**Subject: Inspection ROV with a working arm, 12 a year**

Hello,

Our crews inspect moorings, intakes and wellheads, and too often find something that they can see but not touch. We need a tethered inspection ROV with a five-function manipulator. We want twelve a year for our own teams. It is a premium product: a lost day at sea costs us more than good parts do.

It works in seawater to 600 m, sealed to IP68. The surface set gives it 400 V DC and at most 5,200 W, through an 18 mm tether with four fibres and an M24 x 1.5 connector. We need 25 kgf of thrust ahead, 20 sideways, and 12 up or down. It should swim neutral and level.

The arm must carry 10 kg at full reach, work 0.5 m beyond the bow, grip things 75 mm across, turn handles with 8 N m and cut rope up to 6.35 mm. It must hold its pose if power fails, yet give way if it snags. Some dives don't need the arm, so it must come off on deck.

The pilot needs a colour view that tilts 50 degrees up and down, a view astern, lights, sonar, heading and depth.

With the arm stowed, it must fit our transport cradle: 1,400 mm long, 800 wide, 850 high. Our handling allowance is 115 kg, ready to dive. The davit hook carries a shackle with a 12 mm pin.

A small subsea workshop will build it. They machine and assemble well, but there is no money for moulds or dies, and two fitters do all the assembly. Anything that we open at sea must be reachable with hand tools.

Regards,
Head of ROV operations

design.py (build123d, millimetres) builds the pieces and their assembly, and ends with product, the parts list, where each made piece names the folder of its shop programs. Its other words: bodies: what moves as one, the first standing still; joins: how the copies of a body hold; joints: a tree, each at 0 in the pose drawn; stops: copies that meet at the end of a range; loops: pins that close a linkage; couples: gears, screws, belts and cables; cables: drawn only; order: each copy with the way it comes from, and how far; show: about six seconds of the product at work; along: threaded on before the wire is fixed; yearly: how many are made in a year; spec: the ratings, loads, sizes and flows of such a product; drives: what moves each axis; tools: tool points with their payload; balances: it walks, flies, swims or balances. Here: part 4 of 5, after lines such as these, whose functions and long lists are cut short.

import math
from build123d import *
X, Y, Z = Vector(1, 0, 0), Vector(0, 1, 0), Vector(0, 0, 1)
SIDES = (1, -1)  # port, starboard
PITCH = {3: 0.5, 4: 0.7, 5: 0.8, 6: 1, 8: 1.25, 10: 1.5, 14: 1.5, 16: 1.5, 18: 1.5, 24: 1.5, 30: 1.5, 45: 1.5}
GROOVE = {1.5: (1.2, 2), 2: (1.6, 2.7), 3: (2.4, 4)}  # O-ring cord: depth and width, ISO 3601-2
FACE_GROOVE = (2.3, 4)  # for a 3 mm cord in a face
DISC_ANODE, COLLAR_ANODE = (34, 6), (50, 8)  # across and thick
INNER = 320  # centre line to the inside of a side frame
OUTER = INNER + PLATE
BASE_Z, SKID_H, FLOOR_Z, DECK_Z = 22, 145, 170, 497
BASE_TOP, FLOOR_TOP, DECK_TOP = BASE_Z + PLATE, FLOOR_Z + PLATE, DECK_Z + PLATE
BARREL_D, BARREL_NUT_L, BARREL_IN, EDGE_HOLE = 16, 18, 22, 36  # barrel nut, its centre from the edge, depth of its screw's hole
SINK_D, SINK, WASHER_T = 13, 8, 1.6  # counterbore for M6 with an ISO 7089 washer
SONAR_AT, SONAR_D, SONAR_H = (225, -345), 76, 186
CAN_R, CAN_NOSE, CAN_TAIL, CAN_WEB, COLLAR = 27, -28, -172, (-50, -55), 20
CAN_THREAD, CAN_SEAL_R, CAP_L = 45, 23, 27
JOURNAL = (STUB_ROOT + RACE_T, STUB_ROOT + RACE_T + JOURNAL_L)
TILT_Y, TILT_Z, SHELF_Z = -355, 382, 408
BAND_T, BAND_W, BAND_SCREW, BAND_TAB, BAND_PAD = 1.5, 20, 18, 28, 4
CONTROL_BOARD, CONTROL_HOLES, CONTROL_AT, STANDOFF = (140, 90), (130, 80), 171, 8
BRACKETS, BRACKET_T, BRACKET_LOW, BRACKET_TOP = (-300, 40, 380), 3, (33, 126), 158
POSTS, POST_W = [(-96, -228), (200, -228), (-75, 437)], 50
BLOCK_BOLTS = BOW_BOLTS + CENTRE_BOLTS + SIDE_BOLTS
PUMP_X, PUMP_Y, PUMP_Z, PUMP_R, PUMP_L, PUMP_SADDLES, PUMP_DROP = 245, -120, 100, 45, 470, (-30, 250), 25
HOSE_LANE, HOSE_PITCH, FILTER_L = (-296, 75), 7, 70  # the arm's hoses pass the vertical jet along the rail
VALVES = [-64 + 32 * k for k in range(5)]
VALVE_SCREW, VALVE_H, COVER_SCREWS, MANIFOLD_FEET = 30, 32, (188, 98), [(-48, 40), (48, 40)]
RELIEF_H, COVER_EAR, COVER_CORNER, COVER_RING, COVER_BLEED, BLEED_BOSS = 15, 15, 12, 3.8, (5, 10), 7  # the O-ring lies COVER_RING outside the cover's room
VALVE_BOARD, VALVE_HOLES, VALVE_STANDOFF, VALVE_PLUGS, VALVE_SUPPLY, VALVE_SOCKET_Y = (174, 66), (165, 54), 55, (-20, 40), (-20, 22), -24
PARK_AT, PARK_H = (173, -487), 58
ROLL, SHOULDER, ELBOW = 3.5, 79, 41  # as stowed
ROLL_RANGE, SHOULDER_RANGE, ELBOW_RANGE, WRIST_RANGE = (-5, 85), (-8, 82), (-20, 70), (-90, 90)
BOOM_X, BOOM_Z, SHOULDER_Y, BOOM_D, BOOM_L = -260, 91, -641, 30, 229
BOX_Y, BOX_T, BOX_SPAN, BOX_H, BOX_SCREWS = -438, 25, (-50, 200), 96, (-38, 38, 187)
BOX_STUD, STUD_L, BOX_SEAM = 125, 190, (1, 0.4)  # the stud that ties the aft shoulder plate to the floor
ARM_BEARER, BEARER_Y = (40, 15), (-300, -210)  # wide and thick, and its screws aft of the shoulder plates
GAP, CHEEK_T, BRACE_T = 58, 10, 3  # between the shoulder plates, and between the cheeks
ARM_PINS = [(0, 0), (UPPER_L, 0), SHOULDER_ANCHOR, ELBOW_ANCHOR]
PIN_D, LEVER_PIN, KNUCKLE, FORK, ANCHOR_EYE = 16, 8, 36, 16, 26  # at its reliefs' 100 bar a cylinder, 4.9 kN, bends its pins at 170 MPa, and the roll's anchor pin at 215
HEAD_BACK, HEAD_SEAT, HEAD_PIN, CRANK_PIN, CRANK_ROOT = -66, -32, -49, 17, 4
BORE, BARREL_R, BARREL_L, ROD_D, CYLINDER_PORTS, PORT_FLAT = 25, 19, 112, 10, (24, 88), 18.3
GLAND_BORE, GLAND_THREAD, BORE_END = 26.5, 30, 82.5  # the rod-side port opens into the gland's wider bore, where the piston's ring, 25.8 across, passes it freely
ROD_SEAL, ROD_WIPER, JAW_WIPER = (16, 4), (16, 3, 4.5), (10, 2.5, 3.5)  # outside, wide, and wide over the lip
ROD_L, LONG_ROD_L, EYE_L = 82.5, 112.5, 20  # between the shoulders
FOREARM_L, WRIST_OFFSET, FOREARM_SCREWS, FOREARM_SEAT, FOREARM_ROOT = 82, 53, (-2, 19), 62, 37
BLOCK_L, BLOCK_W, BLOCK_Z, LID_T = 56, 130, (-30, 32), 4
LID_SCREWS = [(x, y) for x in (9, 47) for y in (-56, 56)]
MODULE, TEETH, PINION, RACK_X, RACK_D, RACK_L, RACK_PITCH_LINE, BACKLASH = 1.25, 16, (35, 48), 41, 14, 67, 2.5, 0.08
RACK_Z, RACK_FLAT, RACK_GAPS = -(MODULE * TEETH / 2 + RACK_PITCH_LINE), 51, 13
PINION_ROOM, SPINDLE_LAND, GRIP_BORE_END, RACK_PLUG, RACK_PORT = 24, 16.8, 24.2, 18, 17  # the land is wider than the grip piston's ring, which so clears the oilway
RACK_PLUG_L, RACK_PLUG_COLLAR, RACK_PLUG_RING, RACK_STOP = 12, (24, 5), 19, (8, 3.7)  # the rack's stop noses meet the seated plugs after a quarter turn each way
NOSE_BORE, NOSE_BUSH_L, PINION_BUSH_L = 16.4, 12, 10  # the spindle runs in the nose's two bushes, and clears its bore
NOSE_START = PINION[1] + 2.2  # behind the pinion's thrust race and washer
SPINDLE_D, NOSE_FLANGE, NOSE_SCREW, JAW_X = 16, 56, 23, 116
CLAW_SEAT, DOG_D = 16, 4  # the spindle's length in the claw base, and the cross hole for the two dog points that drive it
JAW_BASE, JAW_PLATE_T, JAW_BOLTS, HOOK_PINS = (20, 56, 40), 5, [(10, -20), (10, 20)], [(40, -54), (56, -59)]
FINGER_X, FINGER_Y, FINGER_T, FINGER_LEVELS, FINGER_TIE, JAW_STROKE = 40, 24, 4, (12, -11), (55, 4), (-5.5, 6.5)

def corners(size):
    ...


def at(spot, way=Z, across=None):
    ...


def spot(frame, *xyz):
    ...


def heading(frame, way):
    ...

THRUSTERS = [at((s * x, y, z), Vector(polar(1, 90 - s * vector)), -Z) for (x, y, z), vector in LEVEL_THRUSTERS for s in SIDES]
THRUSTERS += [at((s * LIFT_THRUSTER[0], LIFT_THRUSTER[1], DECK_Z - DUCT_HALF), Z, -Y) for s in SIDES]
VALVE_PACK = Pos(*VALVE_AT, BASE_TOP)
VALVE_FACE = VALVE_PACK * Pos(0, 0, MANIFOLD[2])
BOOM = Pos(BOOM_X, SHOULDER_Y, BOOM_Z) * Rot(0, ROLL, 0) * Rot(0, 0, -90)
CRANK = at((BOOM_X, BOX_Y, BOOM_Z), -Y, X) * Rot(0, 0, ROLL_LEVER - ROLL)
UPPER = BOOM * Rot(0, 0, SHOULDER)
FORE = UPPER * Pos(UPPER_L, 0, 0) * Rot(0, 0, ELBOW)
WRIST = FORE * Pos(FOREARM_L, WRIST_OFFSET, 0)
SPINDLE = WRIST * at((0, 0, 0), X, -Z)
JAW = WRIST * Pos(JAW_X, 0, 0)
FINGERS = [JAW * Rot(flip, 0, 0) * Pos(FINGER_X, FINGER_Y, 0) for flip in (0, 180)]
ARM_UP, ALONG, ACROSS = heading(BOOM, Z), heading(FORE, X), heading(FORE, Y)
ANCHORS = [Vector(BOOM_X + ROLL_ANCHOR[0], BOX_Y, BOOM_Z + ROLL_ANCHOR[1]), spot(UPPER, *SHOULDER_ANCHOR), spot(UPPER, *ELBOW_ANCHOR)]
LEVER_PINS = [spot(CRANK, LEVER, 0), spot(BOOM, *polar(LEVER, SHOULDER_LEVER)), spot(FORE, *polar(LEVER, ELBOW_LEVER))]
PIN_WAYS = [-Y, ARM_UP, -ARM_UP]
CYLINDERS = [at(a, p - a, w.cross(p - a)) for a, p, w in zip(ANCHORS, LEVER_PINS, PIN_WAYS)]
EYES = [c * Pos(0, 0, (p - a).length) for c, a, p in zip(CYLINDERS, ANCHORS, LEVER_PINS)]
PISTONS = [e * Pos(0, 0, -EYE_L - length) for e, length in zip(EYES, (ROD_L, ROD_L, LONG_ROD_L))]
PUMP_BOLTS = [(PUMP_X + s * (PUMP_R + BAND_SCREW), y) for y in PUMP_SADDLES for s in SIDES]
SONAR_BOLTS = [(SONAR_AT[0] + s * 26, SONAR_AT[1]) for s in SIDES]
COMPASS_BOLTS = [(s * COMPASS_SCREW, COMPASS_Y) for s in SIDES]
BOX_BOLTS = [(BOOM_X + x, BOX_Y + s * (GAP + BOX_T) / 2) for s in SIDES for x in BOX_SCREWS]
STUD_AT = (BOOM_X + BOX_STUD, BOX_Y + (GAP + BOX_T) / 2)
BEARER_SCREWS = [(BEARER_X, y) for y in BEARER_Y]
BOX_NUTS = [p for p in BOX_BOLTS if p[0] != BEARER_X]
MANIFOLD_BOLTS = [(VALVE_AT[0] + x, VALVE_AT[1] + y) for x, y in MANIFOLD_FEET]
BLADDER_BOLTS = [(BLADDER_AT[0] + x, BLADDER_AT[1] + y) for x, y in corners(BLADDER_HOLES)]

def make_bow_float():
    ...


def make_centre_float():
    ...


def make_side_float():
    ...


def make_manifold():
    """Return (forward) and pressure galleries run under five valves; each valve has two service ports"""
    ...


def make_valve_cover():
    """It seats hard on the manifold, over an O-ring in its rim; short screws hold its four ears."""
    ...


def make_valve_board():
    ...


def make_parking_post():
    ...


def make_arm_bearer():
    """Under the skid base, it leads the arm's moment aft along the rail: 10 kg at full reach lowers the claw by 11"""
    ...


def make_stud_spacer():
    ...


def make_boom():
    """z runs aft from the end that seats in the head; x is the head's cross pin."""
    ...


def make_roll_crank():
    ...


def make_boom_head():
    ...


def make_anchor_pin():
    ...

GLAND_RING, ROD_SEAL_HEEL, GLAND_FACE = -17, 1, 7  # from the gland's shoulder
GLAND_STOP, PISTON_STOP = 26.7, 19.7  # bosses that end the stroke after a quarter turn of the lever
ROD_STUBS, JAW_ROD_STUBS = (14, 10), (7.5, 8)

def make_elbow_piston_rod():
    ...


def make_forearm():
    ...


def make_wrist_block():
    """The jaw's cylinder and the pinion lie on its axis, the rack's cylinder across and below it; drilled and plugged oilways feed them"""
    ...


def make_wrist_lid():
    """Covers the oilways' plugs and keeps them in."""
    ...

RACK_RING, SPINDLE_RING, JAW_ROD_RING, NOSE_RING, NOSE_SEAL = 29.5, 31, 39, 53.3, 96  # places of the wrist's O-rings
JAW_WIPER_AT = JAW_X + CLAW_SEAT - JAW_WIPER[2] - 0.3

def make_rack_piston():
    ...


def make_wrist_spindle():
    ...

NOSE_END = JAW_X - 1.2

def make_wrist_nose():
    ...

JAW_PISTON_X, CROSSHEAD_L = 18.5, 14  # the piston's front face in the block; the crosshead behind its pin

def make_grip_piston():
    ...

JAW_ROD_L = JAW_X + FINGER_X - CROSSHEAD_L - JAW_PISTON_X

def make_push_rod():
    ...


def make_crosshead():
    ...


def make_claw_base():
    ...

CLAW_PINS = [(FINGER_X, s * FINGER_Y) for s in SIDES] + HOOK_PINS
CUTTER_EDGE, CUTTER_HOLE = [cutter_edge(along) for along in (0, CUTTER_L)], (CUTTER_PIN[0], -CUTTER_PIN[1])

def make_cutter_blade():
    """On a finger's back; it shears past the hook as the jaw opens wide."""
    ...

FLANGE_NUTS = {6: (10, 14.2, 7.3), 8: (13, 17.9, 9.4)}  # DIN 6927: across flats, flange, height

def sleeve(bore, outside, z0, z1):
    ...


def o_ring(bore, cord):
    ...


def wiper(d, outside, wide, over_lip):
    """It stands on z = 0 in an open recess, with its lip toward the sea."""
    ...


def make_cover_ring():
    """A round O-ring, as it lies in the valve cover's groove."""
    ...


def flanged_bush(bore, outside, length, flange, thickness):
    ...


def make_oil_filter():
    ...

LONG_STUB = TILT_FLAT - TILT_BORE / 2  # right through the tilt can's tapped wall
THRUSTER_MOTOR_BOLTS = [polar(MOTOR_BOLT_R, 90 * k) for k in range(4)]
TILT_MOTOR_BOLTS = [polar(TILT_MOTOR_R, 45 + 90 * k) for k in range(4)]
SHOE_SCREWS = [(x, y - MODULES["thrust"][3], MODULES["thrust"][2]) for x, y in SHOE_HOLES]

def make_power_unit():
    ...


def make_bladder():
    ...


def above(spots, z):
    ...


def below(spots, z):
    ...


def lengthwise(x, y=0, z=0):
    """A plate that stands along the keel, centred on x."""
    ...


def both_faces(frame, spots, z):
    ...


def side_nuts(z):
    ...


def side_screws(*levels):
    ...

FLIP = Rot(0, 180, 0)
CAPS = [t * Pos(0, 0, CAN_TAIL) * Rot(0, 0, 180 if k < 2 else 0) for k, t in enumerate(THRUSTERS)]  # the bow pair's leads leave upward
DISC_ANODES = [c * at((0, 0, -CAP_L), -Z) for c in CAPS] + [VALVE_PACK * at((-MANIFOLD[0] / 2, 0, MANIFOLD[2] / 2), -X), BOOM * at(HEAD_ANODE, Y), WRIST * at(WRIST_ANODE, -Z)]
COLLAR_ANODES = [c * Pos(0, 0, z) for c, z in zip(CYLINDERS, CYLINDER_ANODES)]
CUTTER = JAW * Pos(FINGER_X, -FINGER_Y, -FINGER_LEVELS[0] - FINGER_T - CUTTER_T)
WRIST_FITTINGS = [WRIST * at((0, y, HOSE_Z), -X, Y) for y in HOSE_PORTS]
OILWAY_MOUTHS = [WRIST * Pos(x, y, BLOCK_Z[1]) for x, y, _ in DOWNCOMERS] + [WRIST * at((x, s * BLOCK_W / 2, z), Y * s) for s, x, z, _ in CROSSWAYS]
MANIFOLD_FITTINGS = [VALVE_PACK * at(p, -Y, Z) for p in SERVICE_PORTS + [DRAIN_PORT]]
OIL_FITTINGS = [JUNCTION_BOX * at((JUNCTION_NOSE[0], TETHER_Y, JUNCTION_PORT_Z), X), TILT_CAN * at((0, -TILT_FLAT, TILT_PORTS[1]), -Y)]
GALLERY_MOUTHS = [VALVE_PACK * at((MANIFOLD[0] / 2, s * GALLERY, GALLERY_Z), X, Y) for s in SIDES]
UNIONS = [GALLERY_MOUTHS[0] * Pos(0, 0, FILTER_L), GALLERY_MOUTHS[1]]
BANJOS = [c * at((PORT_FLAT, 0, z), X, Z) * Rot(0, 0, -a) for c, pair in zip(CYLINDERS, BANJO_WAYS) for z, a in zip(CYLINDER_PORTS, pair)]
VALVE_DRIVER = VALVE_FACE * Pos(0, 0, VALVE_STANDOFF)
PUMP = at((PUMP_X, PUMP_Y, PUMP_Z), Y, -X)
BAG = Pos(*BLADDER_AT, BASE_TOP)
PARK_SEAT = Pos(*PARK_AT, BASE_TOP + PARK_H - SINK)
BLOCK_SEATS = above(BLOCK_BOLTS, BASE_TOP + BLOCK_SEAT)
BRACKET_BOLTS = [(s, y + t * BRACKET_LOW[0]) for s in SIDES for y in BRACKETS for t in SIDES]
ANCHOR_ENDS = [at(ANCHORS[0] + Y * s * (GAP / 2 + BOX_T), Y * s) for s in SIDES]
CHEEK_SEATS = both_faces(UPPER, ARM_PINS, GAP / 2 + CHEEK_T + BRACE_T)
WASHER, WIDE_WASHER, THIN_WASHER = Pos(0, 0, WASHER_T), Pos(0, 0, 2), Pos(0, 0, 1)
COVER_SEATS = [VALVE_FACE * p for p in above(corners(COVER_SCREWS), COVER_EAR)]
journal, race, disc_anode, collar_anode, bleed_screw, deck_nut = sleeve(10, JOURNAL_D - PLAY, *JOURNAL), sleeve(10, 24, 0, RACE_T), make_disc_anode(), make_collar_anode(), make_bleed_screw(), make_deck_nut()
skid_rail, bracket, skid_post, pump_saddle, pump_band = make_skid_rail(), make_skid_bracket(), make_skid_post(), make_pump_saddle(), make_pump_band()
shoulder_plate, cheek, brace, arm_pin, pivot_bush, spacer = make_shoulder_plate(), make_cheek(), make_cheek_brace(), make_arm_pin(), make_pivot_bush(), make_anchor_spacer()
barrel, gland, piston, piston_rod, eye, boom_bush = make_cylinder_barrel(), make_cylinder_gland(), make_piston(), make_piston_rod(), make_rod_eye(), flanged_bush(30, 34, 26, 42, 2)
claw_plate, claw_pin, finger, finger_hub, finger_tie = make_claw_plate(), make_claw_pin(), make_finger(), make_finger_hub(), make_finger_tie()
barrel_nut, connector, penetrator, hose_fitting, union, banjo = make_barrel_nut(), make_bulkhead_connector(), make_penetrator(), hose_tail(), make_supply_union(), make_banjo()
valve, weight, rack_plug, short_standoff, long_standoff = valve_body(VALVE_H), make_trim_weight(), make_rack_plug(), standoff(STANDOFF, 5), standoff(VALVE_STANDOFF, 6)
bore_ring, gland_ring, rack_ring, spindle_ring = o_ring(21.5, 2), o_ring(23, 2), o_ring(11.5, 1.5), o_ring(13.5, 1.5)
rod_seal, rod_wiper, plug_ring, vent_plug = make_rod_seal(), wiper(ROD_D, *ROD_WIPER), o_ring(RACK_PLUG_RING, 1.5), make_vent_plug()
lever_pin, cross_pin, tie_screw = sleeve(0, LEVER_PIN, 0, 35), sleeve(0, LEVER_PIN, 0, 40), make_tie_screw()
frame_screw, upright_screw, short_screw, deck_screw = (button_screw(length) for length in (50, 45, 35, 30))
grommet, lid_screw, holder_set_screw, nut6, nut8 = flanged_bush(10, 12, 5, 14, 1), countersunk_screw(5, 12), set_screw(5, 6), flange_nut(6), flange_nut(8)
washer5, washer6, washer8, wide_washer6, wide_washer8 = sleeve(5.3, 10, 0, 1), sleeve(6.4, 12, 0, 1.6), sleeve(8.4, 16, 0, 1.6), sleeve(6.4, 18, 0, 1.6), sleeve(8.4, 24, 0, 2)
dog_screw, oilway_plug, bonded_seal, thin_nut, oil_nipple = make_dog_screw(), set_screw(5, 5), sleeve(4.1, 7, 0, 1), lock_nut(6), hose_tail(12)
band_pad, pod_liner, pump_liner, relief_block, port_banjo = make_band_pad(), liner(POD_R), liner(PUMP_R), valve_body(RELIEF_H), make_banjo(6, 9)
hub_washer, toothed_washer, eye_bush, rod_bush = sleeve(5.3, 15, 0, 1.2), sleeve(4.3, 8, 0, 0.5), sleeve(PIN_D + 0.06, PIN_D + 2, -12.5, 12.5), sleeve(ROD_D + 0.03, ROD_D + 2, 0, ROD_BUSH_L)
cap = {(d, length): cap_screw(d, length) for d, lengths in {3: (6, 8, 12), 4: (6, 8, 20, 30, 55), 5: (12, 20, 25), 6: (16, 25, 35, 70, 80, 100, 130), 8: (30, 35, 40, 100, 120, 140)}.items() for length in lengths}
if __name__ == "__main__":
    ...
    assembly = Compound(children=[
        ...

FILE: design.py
        *[p * barrel_nut for p in side_nuts(BASE_Z)],  # Base barrel nut
        *[p * frame_screw for p in side_screws(BASE_Z)],  # Rail screw
        *[at((s * x, y, 0), X * s, Y * s) * bracket for s in SIDES for x in (OUTER, INNER - BRACKET_T) for y in BRACKETS],  # Skid bracket
        *[at((s * (INNER - BRACKET_T), y, BRACKET_LOW[1]), X * -s) * cap[6, 35] for s, y in BRACKET_BOLTS],  # Bracket bolt
        *[at((s * (OUTER + BRACKET_T), y, BRACKET_LOW[1]), X * s) * thin_nut for s, y in BRACKET_BOLTS],  # Bracket nut
        *[at((s * (OUTER + BRACKET_T), y, BRACKET_TOP), X * s) * cap[6, 35] for s in SIDES for y in BRACKETS],  # Joining bolt
        *[at((s * (INNER - BRACKET_T), y, BRACKET_TOP), X * -s) * thin_nut for s in SIDES for y in BRACKETS],  # Joining nut
        *[lengthwise(*p, BASE_TOP) * skid_post for p in POSTS],  # Skid post
        *[at((*p, z), X, Z) * barrel_nut for z in (BASE_TOP + BARREL_IN, FLOOR_Z - BARREL_IN) for p in POSTS],  # Post barrel nut
        *[p * frame_screw for p in below(POSTS, BASE_Z) + above(POSTS, FLOOR_TOP)],  # Post screw
        Pos(0, 0, BASE_TOP) * make_bow_float(),  # Bow float-1
        Pos(0, 0, BASE_TOP) * make_centre_float(),  # Centre float-1
        Pos(0, 0, BASE_TOP) * make_side_float(),  # Side float-1
        *[p * WIDE_WASHER * cap[8, 120] for p in BLOCK_SEATS],  # Block bolt
        *[p * nut8 for p in below(BLOCK_BOLTS, BASE_Z)],  # Block nut
        PUMP * make_power_unit(),  # Power unit-1
        *[at((PUMP_X, y, PUMP_Z), -Y, X) * pump_saddle for y in PUMP_SADDLES],  # Pump saddle
        *[at((PUMP_X, y, PUMP_Z), -Y, X) * pump_band for y in PUMP_SADDLES],  # Pump band
        *[at((PUMP_X, y, PUMP_Z), -Y, X) * pump_liner for y in PUMP_SADDLES],  # Pump liner
        *[p * cap[6, 70] for p in above(PUMP_BOLTS, PUMP_Z - PUMP_DROP + BAND_T + BAND_PAD)],  # Pump band screw
        BAG * make_bladder(),  # Bladder-1
        *[p * short_screw for p in above(BLADDER_BOLTS, BASE_TOP + 5)],  # Hem screw
        Pos(*PARK_AT, BASE_TOP) * make_parking_post(),  # Parking post-1
        PARK_SEAT * washer6,  # Parking washer-1
        PARK_SEAT * WASHER * cap[6, 80],  # Parking screw-1
        *[p * nut6 for p in below(PUMP_BOLTS + BLADDER_BOLTS + BOX_NUTS + [PARK_AT], BASE_Z)],  # Base nut
        VALVE_PACK * make_manifold(),  # Manifold-1
        *[p * short_screw for p in below(MANIFOLD_BOLTS, BASE_Z)],  # Manifold screw
        *[VALVE_FACE * Pos(VALVES[k], 0) * relief_block for k in (0, 1, 4)],  # Cylinder relief block
        VALVE_FACE * Pos(VALVES[2], 0) * relief_block,  # Wrist relief block-1
        VALVE_FACE * Pos(VALVES[3], 0) * relief_block,  # Grip relief block-1
        *[VALVE_FACE * Pos(x, 0, RELIEF_H) * valve for x in VALVES],  # Solenoid valve
        *[VALVE_FACE * Pos(x, s * VALVE_SCREW, RELIEF_H + VALVE_H) * cap[4, 55] for x in VALVES for s in SIDES],  # Valve screw
        *[VALVE_FACE * Pos(*p) * long_standoff for p in corners(VALVE_HOLES)],  # Long standoff
        VALVE_DRIVER * make_valve_board(),  # Valve board-1
        VALVE_FACE * Pos(0, 0, FACE_GROOVE[0] / 2) * make_cover_ring(),  # Cover O-ring-1
        VALVE_FACE * make_valve_cover(),  # Valve cover-1
        *[p * washer5 for p in COVER_SEATS],  # Cover washer
        *[p * THIN_WASHER * cap[5, 25] for p in COVER_SEATS],  # Cover screw
        *[p * hose_fitting for p in WRIST_FITTINGS],  # Hose fitting
        *[p * port_banjo for p in MANIFOLD_FITTINGS],  # Manifold banjo
        *[p * oil_nipple for p in OIL_FITTINGS],  # Oil nipple
        GALLERY_MOUTHS[0] * make_oil_filter(),  # Oil filter-1

        *[p * union for p in UNIONS],  # Supply union

        *[at((BOOM_X, BOX_Y + y, BASE_TOP), -Y, X) * shoulder_plate for y in (GAP / 2 + BOX_T, -GAP / 2)],  # Shoulder plate
        *[at((BOOM_X, BOX_Y + s * GAP / 2, BOOM_Z), Y * -s) * boom_bush for s in SIDES],  # Boom bush
        *[p * washer6 for p in above(BOX_BOLTS, BASE_TOP + BOX_H)],  # Box washer
        *[p * WASHER * cap[6, 130] for p in above(BOX_BOLTS, BASE_TOP + BOX_H)],  # Box bolt
        Pos(0, 0, BASE_Z - ARM_BEARER[1]) * make_arm_bearer(),  # Arm bearer-1
        *[p * short_screw for p in above(BEARER_SCREWS, BASE_TOP)],  # Bearer screw
        Pos(*STUD_AT, (BASE_Z + FLOOR_TOP + STUD_L) / 2) * sleeve(0, 6, -STUD_L, 0),  # Box stud-1
        *[p * nut6 for p in below([STUD_AT], BASE_Z) + above([STUD_AT], BASE_TOP + BOX_H) + above([STUD_AT], FLOOR_TOP)],  # Stud nut
        Pos(*STUD_AT, BASE_TOP + BOX_H) * make_stud_spacer(),  # Stud spacer-1
        ANCHOR_ENDS[0] * FLIP * make_anchor_pin(),  # Anchor pin-1
        *[p * wide_washer6 for p in ANCHOR_ENDS],  # Anchor washer
        *[p * WASHER * cap[6, 16] for p in ANCHOR_ENDS],  # Anchor screw
        *[p * spacer for p in both_faces(at(ANCHORS[0], Y), [(0, 0)], ANCHOR_EYE / 2 + 0.1) + both_faces(UPPER, ARM_PINS[2:], ANCHOR_EYE / 2 + 0.1)],  # Anchor spacer
        BOOM * at((HEAD_SEAT, 0, 0), -X, Z) * make_boom(),  # Boom-1
        CRANK * make_roll_crank(),  # Roll crank-1
        BOOM * make_boom_head(),  # Boom head-1
        *[BOOM * Pos(x, 0, -20) * cross_pin for x in (HEAD_PIN, SHOULDER_Y - BOX_Y + CRANK_PIN)],  # Cross pin
        *[at(p - w * 17.5, w) * lever_pin for p, w in zip(LEVER_PINS, PIN_WAYS)],  # Lever pin
        *[c * barrel for c in CYLINDERS],  # Cylinder barrel
        *[c * at((0, 0, 0), Y) * eye_bush for c in CYLINDERS],  # Eye bush
        *[p * collar_anode for p in COLLAR_ANODES],  # Collar anode
        *[p * at((-BARREL_R - 6, 0, 0), -X) * holder_set_screw for p in COLLAR_ANODES],  # Collar set screw
        *[c * Pos(0, 0, BARREL_L) * gland for c in CYLINDERS],  # Cylinder gland
        *[c * Pos(0, 0, BARREL_L - GLAND_STOP) * rod_bush for c in CYLINDERS],  # Rod bush
        *[c * Pos(0, 0, BARREL_L + GLAND_RING) * gland_ring for c in CYLINDERS],  # Gland O-ring
        *[c * Pos(0, 0, BARREL_L + ROD_SEAL_HEEL) * rod_seal for c in CYLINDERS],  # Rod seal
        *[c * Pos(0, 0, BARREL_L + GLAND_FACE - ROD_WIPER[1]) * rod_wiper for c in CYLINDERS],  # Rod wiper
        *[p * banjo for p in BANJOS],  # Banjo fitting
        *[p * piston for p in PISTONS],  # Piston
        *[p * Pos(0, 0, -6) * bore_ring for p in PISTONS],  # Piston O-ring
        *[p * piston_rod for p in PISTONS[:2]],  # Piston rod
        PISTONS[2] * make_elbow_piston_rod(),  # Elbow piston rod-1
        *[e * at((0, 0, 0), Y, Z) * eye for e in EYES],  # Rod eye
        *[UPPER * Pos(0, 0, z) * cheek for z in (GAP / 2, -GAP / 2 - CHEEK_T)],  # Cheek
        *[UPPER * Pos(0, 0, z) * brace for z in (GAP / 2 + CHEEK_T, -GAP / 2 - CHEEK_T - BRACE_T)],  # Cheek brace
        *[UPPER * Pos(*p, -GAP / 2 - CHEEK_T) * arm_pin for p in ARM_PINS],  # Arm pin
        *[p * washer6 for p in CHEEK_SEATS],  # Cheek washer
        *[p * WASHER * cap[6, 16] for p in CHEEK_SEATS],  # Cheek screw
        *[p * pivot_bush for pin in ARM_PINS[:2] for p in both_faces(UPPER, [pin], KNUCKLE / 2)],  # Pivot bush
        FORE * make_forearm(),  # Forearm-1
        *[FORE * at((FOREARM_SEAT, y, 0), -X) * cap[8, 35] for y in FOREARM_SCREWS],  # Forearm screw
        WRIST * make_wrist_block(),  # Wrist block-1
        *[p * Pos(0, 0, -0.2) * oilway_plug for p in OILWAY_MOUTHS],  # Oilway plug
        WRIST * Pos(0, 0, BLOCK_Z[1]) * make_wrist_lid(),  # Wrist lid-1
        *[WRIST * Pos(*p, BLOCK_Z[1] + LID_T) * lid_screw for p in LID_SCREWS],  # Wrist lid screw
        WRIST * at((RACK_X, 0, RACK_Z), Y, Z) * make_rack_piston(),  # Rack piston-1
        *[WRIST * at((RACK_X, s * RACK_RING, RACK_Z), Y) * rack_ring for s in SIDES],  # Rack O-ring
        *[WRIST * at((RACK_X, s * BLOCK_W / 2, RACK_Z), Y * s) * rack_plug for s in SIDES],  # Rack plug
        *[WRIST * at((RACK_X, s * (BLOCK_W + GROOVE[1.5][0]) / 2, RACK_Z), Y) * plug_ring for s in SIDES],  # Rack plug O-ring
        SPINDLE * make_wrist_nose(),  # Wrist nose-1
        SPINDLE * Pos(0, 0, NOSE_RING) * o_ring(21.5, 1.5),  # Nose O-ring-1
        SPINDLE * Pos(0, 0, NOSE_SEAL) * o_ring(16, 1.5),  # Nose seal O-ring-1
        SPINDLE * Pos(0, 0, NOSE_END) * flanged_bush(16, 18, NOSE_BUSH_L, 24, 1),  # Nose bush-1
        SPINDLE * Pos(0, 0, NOSE_START + 0.3) * sleeve(16, 18, 0, PINION_BUSH_L),  # Pinion bush-1
        *[SPINDLE * Pos(*p, BLOCK_L + 10) * cap[4, 20] for p in corners((2 * NOSE_SCREW,) * 2)],  # Nose screw
        SPINDLE * make_wrist_spindle(),  # Wrist spindle-1
        SPINDLE * Pos(0, 0, SPINDLE_RING) * o_ring(14, 1.5),  # Spindle O-ring-1
        SPINDLE * Pos(0, 0, PINION[1]) * sleeve(16.1, 22, 0, 1),  # Pinion shim-1
        SPINDLE * Pos(0, 0, PINION[1] + 1) * sleeve(16.2, 23, 0, 1),  # Pinion thrust washer-1
        SPINDLE * Pos(0, 0, JAW_ROD_RING) * o_ring(6, 1.5),  # Push rod O-ring-1
        SPINDLE * Pos(0, 0, JAW_WIPER_AT) * wiper(6, *JAW_WIPER),  # Push rod wiper-1
        SPINDLE * Pos(0, 0, JAW_PISTON_X) * make_grip_piston(),  # Grip piston-1
        SPINDLE * Pos(0, 0, JAW_PISTON_X - 2.7) * spindle_ring,  # Grip piston O-ring-1
        SPINDLE * Pos(0, 0, JAW_PISTON_X) * make_push_rod(),  # Push rod-1
        JAW * Pos(FINGER_X, 0) * make_crosshead(),  # Crosshead-1
        JAW * Pos(FINGER_X, 0, -16) * sleeve(0, 6, 0, 32),  # Crosshead pin-1
        JAW * make_claw_base(),  # Claw base-1
        *[p * dog_screw for p in both_faces(JAW, [(CLAW_SEAT / 2, 0)], SPINDLE_D / 2)],  # Dog screw
        *[JAW * Pos(0, 0, z) * claw_plate for z in (JAW_BASE[2] / 2, -JAW_BASE[2] / 2 - JAW_PLATE_T)],  # Claw plate
        *[JAW * Pos(*p, -JAW_BASE[2] / 2) * claw_pin for p in CLAW_PINS],  # Claw pin
        *[p * cap[5, 12] for p in both_faces(JAW, JAW_BOLTS + CLAW_PINS, JAW_BASE[2] / 2 + JAW_PLATE_T)],  # Claw screw
        *[f * Pos(0, 0, z) * finger for f in FINGERS for z in FINGER_LEVELS],  # Finger
        *[f * finger_hub for f in FINGERS],  # Finger hub
        *[f * Pos(*FINGER_TIE) * finger_tie for f in FINGERS],  # Finger tie
        CUTTER * make_cutter_blade(),  # Cutter blade-1
        CUTTER * Pos(*CUTTER_HOLE) * sleeve(0, 5, 0, 8),  # Cutter pin-1
    ])


# ---------------------------------------------------------------- the product
def each(name, last, first=1):
    return [f"{name}-{k}" for k in range(first, last + 1)]


def made(material, finish, *names):
    return {name: {"folder": name.lower().replace(" ", "_"), "material": material, "finish": finish} for name in names}


def standard(size, *names, material="stainless steel 316", finish="stainless steel"):
    return {name: {"bought": size, "material": material, "finish": finish} for name in names}


def unit(sold_as, material, finish, grams, *threads):
    return {"bought": sold_as, "material": material, "finish": finish, "grams": grams, **({"threads": list(threads)} if threads else {})}


def thread(male, d, start, end):
    """From one point to another, or between two heights on the z axis."""
    start, end = ([0, 0, p] if isinstance(p, (int, float)) else list(p) for p in (start, end))
    return {"male": male, "d": d, "pitch": PITCH[d], "from": start, "to": end}


ALUMINIUM, STAINLESS, ACETAL, BRONZE, NITRILE = "aluminium 6061-T6", "stainless steel 316", "acetal (POM)", "phosphor bronze", "rubber NBR"
WHITE, BLACK, ANODISED, STEEL = "#f1efe8 plastic", "#17181a plastic", "black anodised", "stainless steel"
THRUSTER_MOTOR = "brushless planetary gear motor 42 mm, 48 V, 400 W, 6.7:1, 3000 rpm, 1.2 N m, Hall encoder"
TILT_GEAR_MOTOR = "planetary gear motor 52 mm, 24 V, 0.6 A, 3.6 rpm, 13 N m, with potentiometer and current-limited RS-485 driver"
LAMP, COLOUR_CAMERA, BEACON = "subsea LED lamp 24 V 20 W, 2000 lm", "subsea colour zoom camera 24 V 5 W", "acoustic positioning beacon, self-powered"

PIECES = {
    **made("HDPE", WHITE, "Side frame", "Floor", "Deck", "Port upright", "Starboard upright", "Guard rail", "Ring bracket", "Sonar collar", "Sonar guard", "Camera shelf", "Camera saddle", "Camera clamp",
           "Skid rail", "Skid base", "Skid post", "Pump saddle"),
    **made("HDPE", BLACK, "Pod saddle"),
    **made(ACETAL, WHITE, "Sonar post", "Shelf lug", "Lamp holder", "Tray ring", "Parking post", "Pivot bush", "Finger hub", "Stud spacer"),
    **made(ACETAL, BLACK, "Tilt can", "Junction box", "Valve cover", "Shoulder plate", "Anchor spacer"),
    **made(ACETAL, "#4b4d55 plastic", "Cheek"),
    **made("foam", "#f0b400 paint", "Float"),
    **made("foam", "#17181a paint", "Bow float", "Centre float", "Side float"),
    **made("PA12", "#151b2b paint", "Duct", "Vertical duct", "Right propeller", "Left propeller"),
    **made(ALUMINIUM, ANODISED, "Thruster housing", "Thruster cap", "Thruster hanger", "Bow hanger", "Hanger cap", "Tilt plate", "Pod tube", "Pod lid", "Manifold", "Arm bearer", "Roll crank", "Boom head",
           "Cylinder barrel", "Cylinder gland", "Forearm", "Wrist block", "Wrist lid", "Wrist nose", "Claw base", "Claw plate", "Finger"),
    **made(ALUMINIUM, "aluminium", "Heat shoe"),
    **made("aluminium 5052-H32", "aluminium", "Tray"),
    **made("titanium grade 2", "titanium", "Thruster barrier"),
    **made(STAINLESS, STEEL, "Tie rod", "Cross bar", "Lift cheek", "Trunnion", "Pod band", "Pump band", "Band pad", "Skid bracket", "Boom", "Cheek brace", "Arm pin", "Piston rod", "Elbow piston rod",
           "Push rod", "Claw pin", "Finger tie"),
    **made("stainless steel 2205", STEEL, "Anchor pin", "Wrist spindle"),  # duplex: they see 215 and 223 MPa
    **made("stainless steel 420", STEEL, "Cutter blade"),
    **made(BRONZE, "bronze", "Piston", "Rod eye", "Rack piston", "Grip piston", "Crosshead"),
    **made("acrylic", "clear", "Junction lid"),
    **made("FR4", "green plastic", "Control board", "Valve board"),
    **{f"{where} screw": unit(f"button head socket screw M6 x {length} with captive washer and locking patch, A4", STAINLESS, STEEL, 3 + length / 5, thread(True, 6, 0, WASHER_T - length))
       for length, places in {50: ("Side", "Floor", "Trim", "Rail", "Post"), 45: ("Upright",), 35: ("Guard", "Instrument", "Lug", "Hem", "Bearer", "Manifold", "Duct", "Tilt can", "Spare"), 30: ("Deck", "Hanger")}.items() for where in places},
    # Socket screws in metal threads, and the rods' threads in pistons, eyes and crosshead, go in with medium threadlocker, which "joins" leaves out
    **standard("ISO4762 M3x6", "Board screw"), **standard("ISO4762 M3x8", "Tail screw"), **standard("ISO4762 M3x12", "Web screw"),
    **standard("ISO4762 M4x6", "Module screw", "Harness screw"), **standard("ISO4762 M4x8", "Terminal screw", "Earth screw"), **standard("ISO4762 M4x20", "Tilt flange screw", "Nose screw", "Shoe screw"),
    **standard("ISO4762 M4x30", "Pod screw"), **standard("ISO4762 M4x55", "Valve screw"),
    **standard("ISO4762 M5x12", "Tray screw", "Claw screw", "Hub screw"), **standard("ISO4762 M5x20", "Trunnion screw", "Hanger cap screw"), **standard("ISO4762 M5x25", "Junction screw", "Cover screw"),
    **standard("ISO4762 M6x16", "Anchor screw", "Cheek screw"), **standard("ISO4762 M6x25", "Anode screw"),
    **standard("ISO4762 M6x35", "Bracket bolt", "Joining bolt"), **standard("ISO4762 M6x70", "Pump band screw"),
    **standard("ISO4762 M6x80", "Parking screw"), **standard("ISO4762 M6x100", "Clamp screw", "Pod band screw"), **standard("ISO4762 M6x130", "Box bolt", "Shoe bolt"),
    **standard("ISO7380 M8x35", "Lower tie screw"), **standard(f"ROD M6x{STUD_L}", "Box stud"),
    **standard("ISO4762 M8x30", "Upper tie screw"), **standard("ISO4762 M8x35", "Forearm screw"), **standard("ISO4762 M8x40", "Lift screw"),
    **standard("ISO4762 M8x100", "Aft deck bolt"), **standard("ISO4762 M8x120", "Block bolt"), **standard("ISO4762 M8x140", "Fore deck bolt"),
    **standard("ISO10642 M5x12", "Wrist lid screw", "Disc anode screw"), **standard("ISO4026 M5x6", "Holder set screw", "Collar set screw"), **standard("ISO4026 M6x12", "Ring set screw", "Sonar set screw"),
    **standard("ISO7040 M6", "Bracket nut", "Joining nut"),
    **{f"{where} nut": unit(f"flange lock nut DIN 6927 M{d}, A4", STAINLESS, STEEL, grams, thread(False, d, 0, FLANGE_NUTS[d][2]))
       for d, grams, places in ((6, 3.5, ("Floor", "Duct", "Clamp", "Base", "Stud", "Spare")), (8, 7.5, ("Block",))) for where in places},
    **standard("ISO7089 M5", "Junction washer", "Cover washer"), **standard("ISO7089 M6", "Box washer", "Cheek washer", "Clamp washer", "Parking washer"), **standard("ISO7089 M8", "Tie washer"),
    "Deck nut": unit("knurled press-in nut M8, 11 x 14, flange 24, with locking patch, A4", STAINLESS, STEEL, 11, thread(False, 8, -2, 14)),
    "Toothed washer": unit("serrated lock washer DIN 6798 A M4, A4", STAINLESS, STEEL, 0.15),
    "Bleed screw": unit("sealing screw M8 x 12 with an O-ring under its head, A4", STAINLESS, STEEL, 8, thread(True, 8, 0, -12)),
    "Cutter pin": unit("grooved pin ISO 8740, 5 x 8, cold-drawn A4", STAINLESS, STEEL, 1.2),
    "Lever pin": unit("dowel pin 8 x 35, knurled for 8 at one end, cold-drawn A4", STAINLESS, STEEL, 14),
    "Cross pin": unit("grooved pin ISO 8740, 8 x 40, cold-drawn A4", STAINLESS, STEEL, 16),
    "Crosshead pin": unit("centre-grooved pin ISO 8742, 6 x 32, cold-drawn A4", STAINLESS, STEEL, 7),
    **{name: {"bought": f"ORING {size}", "material": NITRILE} for name, size in {
        "Barrier O-ring": "42.5x2", "Cap O-ring": "42.5x2", "Tilt O-ring": "64.5x2", "Pod O-ring": "177x3", "Gland O-ring": "23x2", "Piston O-ring": "21.5x2", "Rack plug O-ring": "19x1.5", "Rack O-ring": "11.5x1.5",
        "Nose O-ring": "21.5x1.5", "Nose seal O-ring": "16x1.5", "Spindle O-ring": "14x1.5", "Grip piston O-ring": "13.5x1.5", "Push rod O-ring": "6x1.5", "Junction O-ring": "82.5x3"}.items()},
    "Rod seal": unit("hydraulic rod lip seal, U-cup 10 x 16 x 4, 90 Shore A, 160 bar", NITRILE, "black rubber", 0.6),
    "Rod wiper": unit("press-in rod wiper 10 x 16 x 3/4.5, stainless insert", NITRILE, "black rubber", 1),
    "Push rod wiper": unit("press-in rod wiper 6 x 10 x 2.5/3.5, stainless insert", NITRILE, "black rubber", 0.3),
    "Cover O-ring": unit("O-ring 170 x 3, 70 Shore A", NITRILE, "black rubber", 4.8),
    **{f"{where} barrel nut": unit("cross dowel barrel nut M6, 16 x 18, slotted, A4", STAINLESS, STEEL, 24, thread(False, 6, (-8, 0, 0), (8, 0, 0))) for where in ("Floor", "Deck", "Lower", "Upper", "Base", "Post")},
    "Wide washer": unit("large washer ISO 7093 M8, A4", STAINLESS, STEEL, 6),
    "Anchor washer": unit("large washer ISO 7093 M6, A4", STAINLESS, STEEL, 3),
    "Hub washer": unit("large washer ISO 7093 M5, A4", STAINLESS, STEEL, 1.5),
    "Thrust washer": unit("lapped ceramic thrust washer 10 x 24 x 2, zirconia", "ceramic", WHITE, 4.5),
    "Stub sleeve": unit("ground ceramic shaft sleeve 10 x 14 x 30, zirconia", "ceramic", WHITE, 13.5),
    "Pinion shim": unit("hardened shim ring DIN 988, 16 x 22 x 1", "spring steel", "steel", 1.4),  # runs in oil, inside the nose's seals
    "Pinion thrust washer": unit("bronze thrust washer 16 x 23 x 1", BRONZE, "bronze", 1.8),
    "Short standoff": unit("hexagon standoff M3 x 8, male-female", "brass C360", "brass", 1.5, thread(True, 3, 0, -5), thread(False, 3, STANDOFF, STANDOFF - 6)),
    "Long standoff": unit("hexagon standoff M3 x 55, male-female", "brass C360", "brass", 12, thread(True, 3, 0, -6), thread(False, 3, VALVE_STANDOFF, VALVE_STANDOFF - 6)),
    "Grommet": unit("nylon cable bush for a 12 mm hole", "PA6", BLACK, 0.3),
    "Hub bush": unit("water-lubricated flanged plain bush 14 x 16 x 12, flange 22, grooved, carbon-filled PPS", "PPS-GF40", "grey plastic", 1.3),
    "Eye bush": unit("plain bush 16 x 18 x 25, plastic", ACETAL, "grey plastic", 1.9),
    "Rod bush": unit("plain bush 10 x 12 x 15, plastic", ACETAL, "grey plastic", 0.7),
    "Nose bush": unit("flanged plain bush 16 x 18 x 12, flange 24, plastic", ACETAL, "grey plastic", 1.2),
    "Pinion bush": unit("plain bush 16 x 18 x 10, plastic", ACETAL, "grey plastic", 0.8),
    "Tilt bush": unit("flanged plain bush 20 x 23 x 21, flange 30, plastic", ACETAL, WHITE, 4),
    "Boom bush": unit("flanged plain bush 30 x 34 x 26, flange 42, plastic", ACETAL, BLACK, 9),
    "Tilt shaft seal": unit("rotary shaft seal 10 x 22 x 7, type A, nbr", NITRILE, "black rubber", 4.6),
    "Parallel key": unit("parallel key DIN6885 A 3 x 3 x 16, stainless A4", STAINLESS, STEEL, 1.08),
    "Thruster motor": unit(THRUSTER_MOTOR, "steel C45", "steel", 620, *[thread(False, 3, (*p, 0), (*p, -9)) for p in THRUSTER_MOTOR_BOLTS]),
    "Thruster motor shaft": unit(THRUSTER_MOTOR, "steel C45", "steel", 14),
    "Inner magnet": unit("inner magnet rotor 26 x 30, 8 poles, 3 N m, D bore 8", STAINLESS, "steel", 150),
    "Outer magnet": unit("outer magnet ring 32 x 38 x 30, 8 poles, encapsulated", STAINLESS, "steel", 74),
    "Thruster driver": unit("potted brushless driver module 42 mm, 48 V 15 A, RS-485, with keyed plug", "FR4", "green plastic", 30),
    "Tilt motor": unit(TILT_GEAR_MOTOR, "steel C45", "steel", 1050, *[thread(False, 4, (*p, 0), (*p, -9)) for p in TILT_MOTOR_BOLTS]),
    "Tilt motor shaft": unit(TILT_GEAR_MOTOR, STAINLESS, STEEL, 32),
    "Colour camera": unit(COLOUR_CAMERA, ALUMINIUM, ANODISED, 1400),
    "Camera window": unit(COLOUR_CAMERA, "glass", "clear", 60),
    "Stern camera": unit("subsea monochrome camera 0.05 lux, 24 V 2 W", STAINLESS, STEEL, 320),
    "Lamp": unit(LAMP, STAINLESS, "chrome", 380),
    "Lamp window": unit(LAMP, "glass", "clear", 11),
    "Lamp emitter": unit(LAMP, "glass", "#e6e08a plastic", 2),
    "Sonar": unit("scanning sonar 24 V 5 W, 600 m", ALUMINIUM, ANODISED, 1300, *[thread(False, 6, (x - SONAR_AT[0], 0, 0), (x - SONAR_AT[0], 0, 18)) for x, _ in SONAR_BOLTS]),
    "Beacon": unit(BEACON, ALUMINIUM, ANODISED, 600, thread(False, 6, 0, 18)),
    "Beacon head": unit(BEACON, "PVC", "#c8323c plastic", 110),
    "Anode": unit("zinc anode 26 x 15", "zinc", "zinc", 53),
    "Disc anode": unit("zinc disc anode 34 x 6, countersunk", "zinc", "zinc", 36),
    "Collar anode": unit("zinc collar anode 38 x 50 x 8", "zinc", "zinc", 45, thread(False, 5, (-BARREL_R, 0, 0), (-COLLAR_ANODE[0] / 2, 0, 0))),
    "Trim weight": unit("lead trim weight 0.7 kg, coated", "lead", "black paint", 730),
    # Each voltage has its own insert and key, so that no plug fits another's port.
    **{f"{kind} connector": unit(f"subsea bulkhead connector M16 x 1.5 with keyed mating plug, {insert}", STAINLESS, BLACK, 60, thread(True, 16, 0, -10)) for kind, insert in {
        "Bulkhead": "6 contacts, 300 V 5 A", "Power": "4 contacts, 300 V 20 A", "Skid": "7 contacts, 300 V 20 A", "Hybrid": "electro-optical: 3 contacts, 600 V 20 A, and 1 single-mode fibre"}.items()},
    "Harness connector": unit("keyed panel socket with latching plug, 9 contacts of 20 A and 32 of 3 A, 250 V", "PBT-GF30", "grey plastic", 70),
    "Tether connector": unit("electro-optical supply socket M24 x 1.5 for the 18 mm tether, 600 V 20 A, 4 fibres", STAINLESS, STEEL, 520, thread(True, 24, 0, -14)),
    "Penetrator": unit("subsea cable gland penetrator M10", ALUMINIUM, ANODISED, 8, thread(True, 10, 0, -9)),
    "Depth sensor": unit("digital pressure sensor 100 bar, 16 bit, I2C, M16 x 1.5, 5 V", STAINLESS, STEEL, 55, thread(True, 16, 0, -10)),
    "Vent plug": unit("vacuum test and vent plug M16 x 1.5", STAINLESS, STEEL, 35, thread(True, 16, 0, -10)),
    "Thrust converter": unit("isolated DC-DC converter 400 V to 48 V 4800 W", ALUMINIUM, "aluminium", 2500, *[thread(False, 4, (x, y, z), (x, y, z - 10)) for x, y, z in SHOE_SCREWS]),
    "Service converter": unit("isolated DC-DC converter 400 V to 24 V 300 W", ALUMINIUM, "aluminium", 420),
    "Fuse block": unit("fuse block with return bar, 8 ways, 58 V 15 A each", "PBT-GF30", BLACK, 160),
    "Fibre multiplexer": unit("fibre multiplexer, 2 video and 4 serial channels, 24 V 6 W", ALUMINIUM, "aluminium", 170),
    "Heading sensor": unit("subsea fluxgate compass with rate gyro, 600 m, 24 V 1 W, RS-485", ALUMINIUM, ANODISED, 260, *[thread(False, 6, (x, 0, 0), (x, 0, 18)) for x, _ in COMPASS_BOLTS]),
    "Terminal block": unit("terminal block 600 V 20 A with fibre splice", "PA6", "grey plastic", 20),
    "Compensator": unit("oil compensator 0.3 l, 0.7 bar, with fill coupling", ACETAL, BLACK, 850),
    "Power unit": unit("subsea hydraulic power unit, brushless 48 V 500 W with driver, gear pump 2.5 l/min, relief valve 80 bar", ALUMINIUM, ANODISED, 7500),
    "Bladder": unit("compensation bladder 2 l, filled", "PVC", "#f26a32 plastic", 2100),
    "Solenoid valve": unit("miniature 4/3 hydraulic solenoid valve, float centre (P shut, A and B to T), 24 V 8 W, 160 bar, with port seals and three-core lead", STAINLESS, STEEL, 300),
    "Hose fitting": unit("swaged hose fitting M6 with seal, for 6 mm hose, 200 bar", STAINLESS, STEEL, 24, thread(True, 6, 0, -6)),
    # From valve to hose: pilot-operated check, orifice, then a relief to the return and a make-up check from it. The centred valve vents both pilots, so the checks seat;
    # shifted, it puts the full 80 bar on one. Two orifices in a row pass 0.5 l/min to a cylinder (17 mm/s), 0.13 to rack or jaw (14 and 10 mm/s)
    **{f"{where} relief block": unit(f"miniature hydraulic sandwich block: two pilot-operated checks 3:1, screened {d} mm orifices on their cylinder side, port reliefs at {bar} bar with make-up checks, port seals", ALUMINIUM, "aluminium", 100)
       for where, d, bar in (("Cylinder", 0.4, 100), ("Wrist", 0.2, 70), ("Grip", 0.2, 100))},
    "Manifold banjo": unit("swaged banjo fitting M6 with seals, for 6 mm hose, 200 bar", STAINLESS, STEEL, 14, thread(True, 6, 0, -9)),
    "Oil nipple": unit("hose fitting M6 with seal, thread 12 long, for 6 mm hose", STAINLESS, STEEL, 25, thread(True, 6, 0, -12)),
    "Oilway plug": unit("socket plug M5 x 5 with sealant patch, 200 bar, A4", STAINLESS, STEEL, 0.6, thread(True, 5, 0, -5)),
    **{name: unit("dog point set screw ISO 4028 M6 x 12, A4", STAINLESS, STEEL, 2, thread(True, 6, 9, 0)) for name in ("Dog screw", "Key screw")},
    "Bonded washer": unit("bonded sealing washer M4, 7 x 1, A4 with NBR lip", STAINLESS, STEEL, 0.2),
    "Tilt penetrator": unit("subsea cable gland penetrator M10, long thread", ALUMINIUM, ANODISED, 10, thread(True, 10, 0, -LONG_STUB)),
    "Earth lug": unit("serrated earth ring terminal M4, tinned", "copper", "tin", 1),
    **{f"{where} liner": unit("self-adhesive rubber strip 20 x 3, 40 Shore A, cut to length", NITRILE, "black rubber", grams) for where, grams in (("Pod", 23), ("Pump", 11))},
    "Banjo fitting": unit("swaged banjo fitting M5 with seals, for 6 mm hose, 200 bar", STAINLESS, STEEL, 11, thread(True, 5, 0, -5)),
    "Supply union": unit("swaged hose union M16 x 1.5 with seal, for 12 mm hose", STAINLESS, STEEL, 55, thread(True, 16, 0, -10)),
    "Oil filter": unit("in-line hydraulic pressure filter M16 x 1.5, 10 micron, 4 l/min, 200 bar", STAINLESS, STEEL, 150, thread(True, 16, 0, -10), thread(False, 16, FILTER_L, FILTER_L - 13)),
    "Rack plug": unit("hexagon socket collar screw plug M18 x 1.5, grooved for a face seal, 400 bar, A4", STAINLESS, "blackened steel", 37, thread(True, RACK_PLUG, 0, -RACK_PLUG_L)),
}
for name, threads in {
    "Thruster housing": [thread(False, CAN_THREAD, CAN_NOSE - 9, CAN_NOSE - 18)],
    "Thruster barrier": [thread(True, CAN_THREAD, CAN_NOSE - 11, CAN_NOSE - 18)],
    "Cylinder barrel": [thread(False, GLAND_THREAD, BARREL_L, BARREL_L - 8)],
    "Cylinder gland": [thread(True, GLAND_THREAD, -3, -10)],
    "Piston": [thread(False, 8, 0, -PISTON_STOP)],
    "Piston rod": [thread(True, 8, -2, -ROD_STUBS[0]), thread(True, 8, ROD_L + 2, ROD_L + ROD_STUBS[1])],
    "Elbow piston rod": [thread(True, 8, -2, -ROD_STUBS[0]), thread(True, 8, LONG_ROD_L + 2, LONG_ROD_L + ROD_STUBS[1])],
    "Rod eye": [thread(False, 8, (-EYE_L, 0, 0), (12 - EYE_L, 0, 0))],
    "Grip piston": [thread(False, 5, 0, -8)],
    "Push rod": [thread(True, 5, -2, -JAW_ROD_STUBS[0]), thread(True, 5, JAW_ROD_L + 2, JAW_ROD_L + JAW_ROD_STUBS[1])],
    "Crosshead": [thread(False, 5, (-CROSSHEAD_L, 0, 0), (9.5 - CROSSHEAD_L, 0, 0))],
}.items():
    PIECES[name]["threads"] = threads

THRUSTER_NAMES = [f"{side} {where} thruster" for where in ("bow", "stern", "vertical") for side in ("port", "starboard")]
PROPELLERS = ["Right propeller-1", "Left propeller-1", "Left propeller-2", "Right propeller-2", "Right propeller-3", "Left propeller-3"]
RAMS = [("roll", "frame", "boom", "Piston rod-1"), ("shoulder", "upper arm", "boom", "Piston rod-2"), ("elbow", "upper arm", "forearm", "Elbow piston rod-1")]  # name, anchored on, works on, rod

BODIES = {
    "frame": ["Skid base-1"],
    # The magnets take each propeller along through the barrier, and slip if it fouls; motor shaft and propeller are one body
    **{f"{name} rotor": [PROPELLERS[k - 1], *each("Hub bush", 2 * k, 2 * k - 1), *(f"{part}-{k}" for part in ("Outer magnet", "Inner magnet", "Thruster motor shaft"))] for k, name in enumerate(THRUSTER_NAMES, 1)},
    "cradle": ["Camera shelf-1", *each("Shelf lug", 2), *each("Lug screw", 4), *each("Trunnion", 2), *each("Trunnion screw", 4), *each("Camera saddle", 2), *each("Camera clamp", 2),
               *each("Clamp washer", 4), *each("Clamp screw", 4), *each("Clamp nut", 4), "Colour camera-1", "Camera window-1", "Tilt motor shaft-1", "Parallel key-1"],
    "boom": ["Boom-1", "Roll crank-1", "Boom head-1", *each("Cross pin", 2), *each("Lever pin", 2), *each("Pivot bush", 2), "Disc anode-8", "Disc anode screw-8"],
    "upper arm": [*each("Cheek", 2), *each("Cheek brace", 2), *each("Arm pin", 4), *each("Cheek washer", 8), *each("Cheek screw", 8), *each("Anchor spacer", 6, 3)],
    "forearm": ["Forearm-1", "Lever pin-3", *each("Pivot bush", 4, 3), *each("Forearm screw", 2), "Wrist block-1", *each("Oilway plug", 7), "Wrist lid-1", *each("Wrist lid screw", 4), *each("Rack plug", 2), *each("Rack plug O-ring", 2),
                *each("Hose fitting", 5), "Wrist nose-1", "Nose O-ring-1", "Nose seal O-ring-1", "Nose bush-1", "Pinion bush-1", *each("Nose screw", 4), "Disc anode-9", "Disc anode screw-9"],
    "rack": ["Rack piston-1", *each("Rack O-ring", 2)],
    "claw": ["Wrist spindle-1", "Pinion shim-1", "Pinion thrust washer-1", "Spindle O-ring-1", "Push rod O-ring-1", "Push rod wiper-1", "Claw base-1", *each("Dog screw", 2), *each("Claw plate", 2), *each("Claw pin", 4), *each("Claw screw", 12)],
    "grip rod": ["Push rod-1", "Grip piston-1", "Grip piston O-ring-1", "Crosshead-1", "Crosshead pin-1"],
    **{f"finger {k}": [f"Finger hub-{k}", f"Finger tie-{k}", *each("Finger", 2 * k, 2 * k - 1), *cutter] for k, cutter in ((1, ()), (2, ("Cutter blade-1", "Cutter pin-1")))},
    **{f"{name} barrel": [*(f"{part}-{k}" for part in ("Cylinder barrel", "Cylinder gland", "Gland O-ring", "Rod seal", "Rod wiper", "Rod bush", "Eye bush", "Collar anode", "Collar set screw")),
                          *each("Banjo fitting", 2 * k, 2 * k - 1)] for k, (name, *_) in enumerate(RAMS, 1)},
    **{f"{name} rod": [copy, f"Piston-{k}", f"Piston O-ring-{k}", f"Rod eye-{k}"] for k, (name, _, _, copy) in enumerate(RAMS, 1)},
}

JOINS = [
    *[join for k, propeller in enumerate(PROPELLERS, 1) for join in (
        [f"Outer magnet-{k}", propeller, "glue"], *([bush, propeller, "press"] for bush in each("Hub bush", 2 * k, 2 * k - 1)), [f"Inner magnet-{k}", f"Thruster motor shaft-{k}", "glue"],
        [f"Thruster driver-{k}", f"Thruster motor-{k}", "glue"])],
    *[[f"{bush} bush-{k}", f"Cylinder {seat}-{k}", "press"] for k in (1, 2, 3) for bush, seat in (("Eye", "barrel"), ("Rod", "gland"))],
    *[[f"Rod wiper-{k}", f"Cylinder gland-{k}", "press"] for k in (1, 2, 3)], ["Push rod wiper-1", "Wrist spindle-1", "press"], ["Pinion bush-1", "Wrist nose-1", "press"],
    *[[nut, "Deck-1", "press"] for nut in each("Deck nut", 4)],
    ["Cutter blade-1", "Finger hub-2", "press"], ["Cutter pin-1", "Cutter blade-1", "press"], ["Cutter pin-1", "Finger-3", "press"],
    *[join for k in (1, 2) for join in (
        [f"Boom bush-{k}", f"Shoulder plate-{k}", "press"],
        [f"Pivot bush-{k}", "Boom head-1", "press"], [f"Pivot bush-{k + 2}", "Forearm-1", "press"], [f"Cross pin-{k}", "Boom-1", "press"])],
    *[[f"{where} liner-{k}", *join] for where, housing in (("Pod", "Pod tube-1"), ("Pump", "Power unit-1")) for k in (1, 2) for join in ((f"{where} band-{k}", "glue"), (housing, "clamp"))],
    *[[grommet, "Tray-1", "press"] for grommet in each("Grommet", 3)],
    *[[f"Finger-{k}", f"{part}-{(k + 1) // 2}", "press"] for k in range(1, 5) for part in ("Finger hub", "Finger tie")],
    ["Tilt bush-1", "Port upright-1", "press"], ["Tilt bush-2", "Starboard upright-1", "press"], ["Tilt shaft seal-1", "Tilt plate-1", "press"],
    ["Lever pin-1", "Roll crank-1", "press"], ["Lever pin-2", "Boom head-1", "press"], ["Lever pin-3", "Forearm-1", "press"], ["Crosshead pin-1", "Crosshead-1", "press"], ["Nose bush-1", "Wrist nose-1", "press"],
]


def joint(name, kind, on, moves, where, axis, span=None, drawn=0, **more):
    return {"name": name, "type": kind, "on": on, "moves": moves, "at": where, "axis": axis, **({"range": [end - drawn for end in span]} if span else {}), **more}


SHORT = 0.4
STROKE = (20 + PISTON_STOP + SHORT, BARREL_L - GLAND_STOP - SHORT)  # of a piston's face, from the anchor
UNPARKED = {"grip": JAW_STROKE[1], "roll": ROLL_RANGE[0] - ROLL}  # the open jaw lifts off its post
UNFOLDED = {**UNPARKED, "shoulder": -SHOULDER}
JOINTS = [
    *[joint(name, "hinge", "frame", f"{name} rotor", spot(t, 0, 0, JOURNAL[0] + 6), heading(t, Z)) for name, t in zip(THRUSTER_NAMES, THRUSTERS)],
    joint("camera tilt", "hinge", "frame", "cradle", (0, TILT_Y, TILT_Z), X, (-60, 60)),
    # Oil behind the seated checks holds these four, through cylinder or rack
    joint("roll", "hinge", "frame", "boom", CRANK.position, Y, ROLL_RANGE, ROLL, after={"shoulder": -SHOULDER, "elbow": -ELBOW - 12}, holds_by="load"),
    joint("shoulder", "hinge", "boom", "upper arm", UPPER.position, ARM_UP, SHOULDER_RANGE, SHOULDER, after=UNPARKED, holds_by="load"),
    joint("elbow", "hinge", "upper arm", "forearm", FORE.position, ARM_UP, ELBOW_RANGE, ELBOW, after=UNFOLDED, holds_by="load"),
    joint("wrist", "hinge", "forearm", "claw", spot(WRIST, NOSE_SEAL, 0), ALONG, WRIST_RANGE, after=UNFOLDED, holds_by=["Rack piston-1", "Wrist spindle-1"]),
    joint("rack", "slide", "forearm", "rack", spot(WRIST, RACK_X, 0, RACK_Z), ACROSS),
    joint("grip", "slide", "claw", "grip rod", spot(WRIST, JAW_ROD_RING, 0), ALONG, JAW_STROKE, after={"shoulder": -SHOULDER}),
    *[joint(f"finger {k}", "hinge", "claw", f"finger {k}", f.position, ARM_UP) for k, f in enumerate(FINGERS, 1)],
    *[joint(f"{name} anchor", "hinge", on, f"{name} barrel", c.position, way) for (name, on, _, _), c, way in zip(RAMS, CYLINDERS, PIN_WAYS)],
    *[joint(f"{name} stroke", "slide", f"{name} barrel", f"{name} rod", spot(c, 0, 0, BARREL_L), heading(c, Z), STROKE, (p.position - c.position).length)
      for (name, *_), c, p in zip(RAMS, CYLINDERS, PISTONS)],
]


def put(copies, way=None, travel=60):
    return {"put": [copies] if isinstance(copies, str) else copies, **({"from": way, "travel": travel} if way is not None else {})}


def led(copy, *moves):
    return {"put": [copy], "path": list(moves)}


def group(name, steps, way, travel):
    """Built on the bench, then put on as one."""
    return [{"group": name, "steps": steps}, put(f"@{name}", way, travel)]


def from_both_sides(name, count, travel=60, way=X):
    return [put(each(name, count // 2), way, travel), put(each(name, count, count // 2 + 1), -way, travel)]


def band_steps(where, travel):
    return [step for k in (1, 2) for step in group(f"{where.lower()} strap {k}", [put(f"{where} band-{k}"), put(f"{where} liner-{k}", -Z, travel)], Z, travel)]

def anode_steps(k):
    return [put(f"{part}-{k}", heading(DISC_ANODES[k - 1], Z)) for part in ("Disc anode", "Disc anode screw")]


def thruster_steps(k):
    t = CAPS[k - 1]
    aft = heading(t, Z)
    return [
        put(f"Thruster housing-{k}"), *group(f"motor {k}", [put([f"Thruster motor-{k}", f"Thruster motor shaft-{k}"]), put(f"Thruster driver-{k}", -aft)], -aft, 160),
        put(each("Web screw", 4 * k, 4 * k - 3), aft), put(f"Inner magnet-{k}", aft),
        put(f"Duct-{k}" if k <= 4 else f"Vertical duct-{k - 4}", aft, 80),
        *group(f"barrier {k}", [put(f"Thruster barrier-{k}"), put(f"Barrier O-ring-{k}", -aft)], aft, 100),
        put(f"Thrust washer-{2 * k - 1}", aft), put(f"Stub sleeve-{k}", aft),
        *group(f"propeller {k}", [put(PROPELLERS[k - 1]), put(f"Hub bush-{2 * k - 1}", -aft), put(f"Hub bush-{2 * k}", aft), put(f"Outer magnet-{k}", -aft)], aft, 80),
        put(f"Thrust washer-{2 * k}", aft), put(f"Hub washer-{k}", aft), put(f"Hub screw-{k}", aft),
        *group(f"end cap {k}", [put(f"Thruster cap-{k}"), put(f"Cap O-ring-{k}", aft), put(f"Penetrator-{k}", heading(t, X)), *anode_steps(k)], -aft, 60),
        put(f"Tail screw-{2 * k - 1}", heading(t, Y)), put(f"Tail screw-{2 * k}", heading(t, -Y)),
    ]


def cylinder_steps(k):
    out, ports = heading(CYLINDERS[k - 1], Z), heading(CYLINDERS[k - 1], X)
    return [
        put(f"Cylinder barrel-{k}"), put(f"Eye bush-{k}", PIN_WAYS[k - 1]), put(f"Collar anode-{k}", out, 120), put(f"Collar set screw-{k}", -ports),
        *group(f"piston {k}", [put(f"Piston-{k}"), put(f"Piston O-ring-{k}", -out), put(RAMS[k - 1][3], out)], out, 120),
        *group(f"gland {k}", [put(f"Cylinder gland-{k}"), put(f"Rod bush-{k}", -out), put(f"Gland O-ring-{k}", -out), put(f"Rod seal-{k}", out), put(f"Rod wiper-{k}", out)], out, 140),
        put(f"Rod eye-{k}", out), put(each("Banjo fitting", 2 * k, 2 * k - 1), ports),
    ]
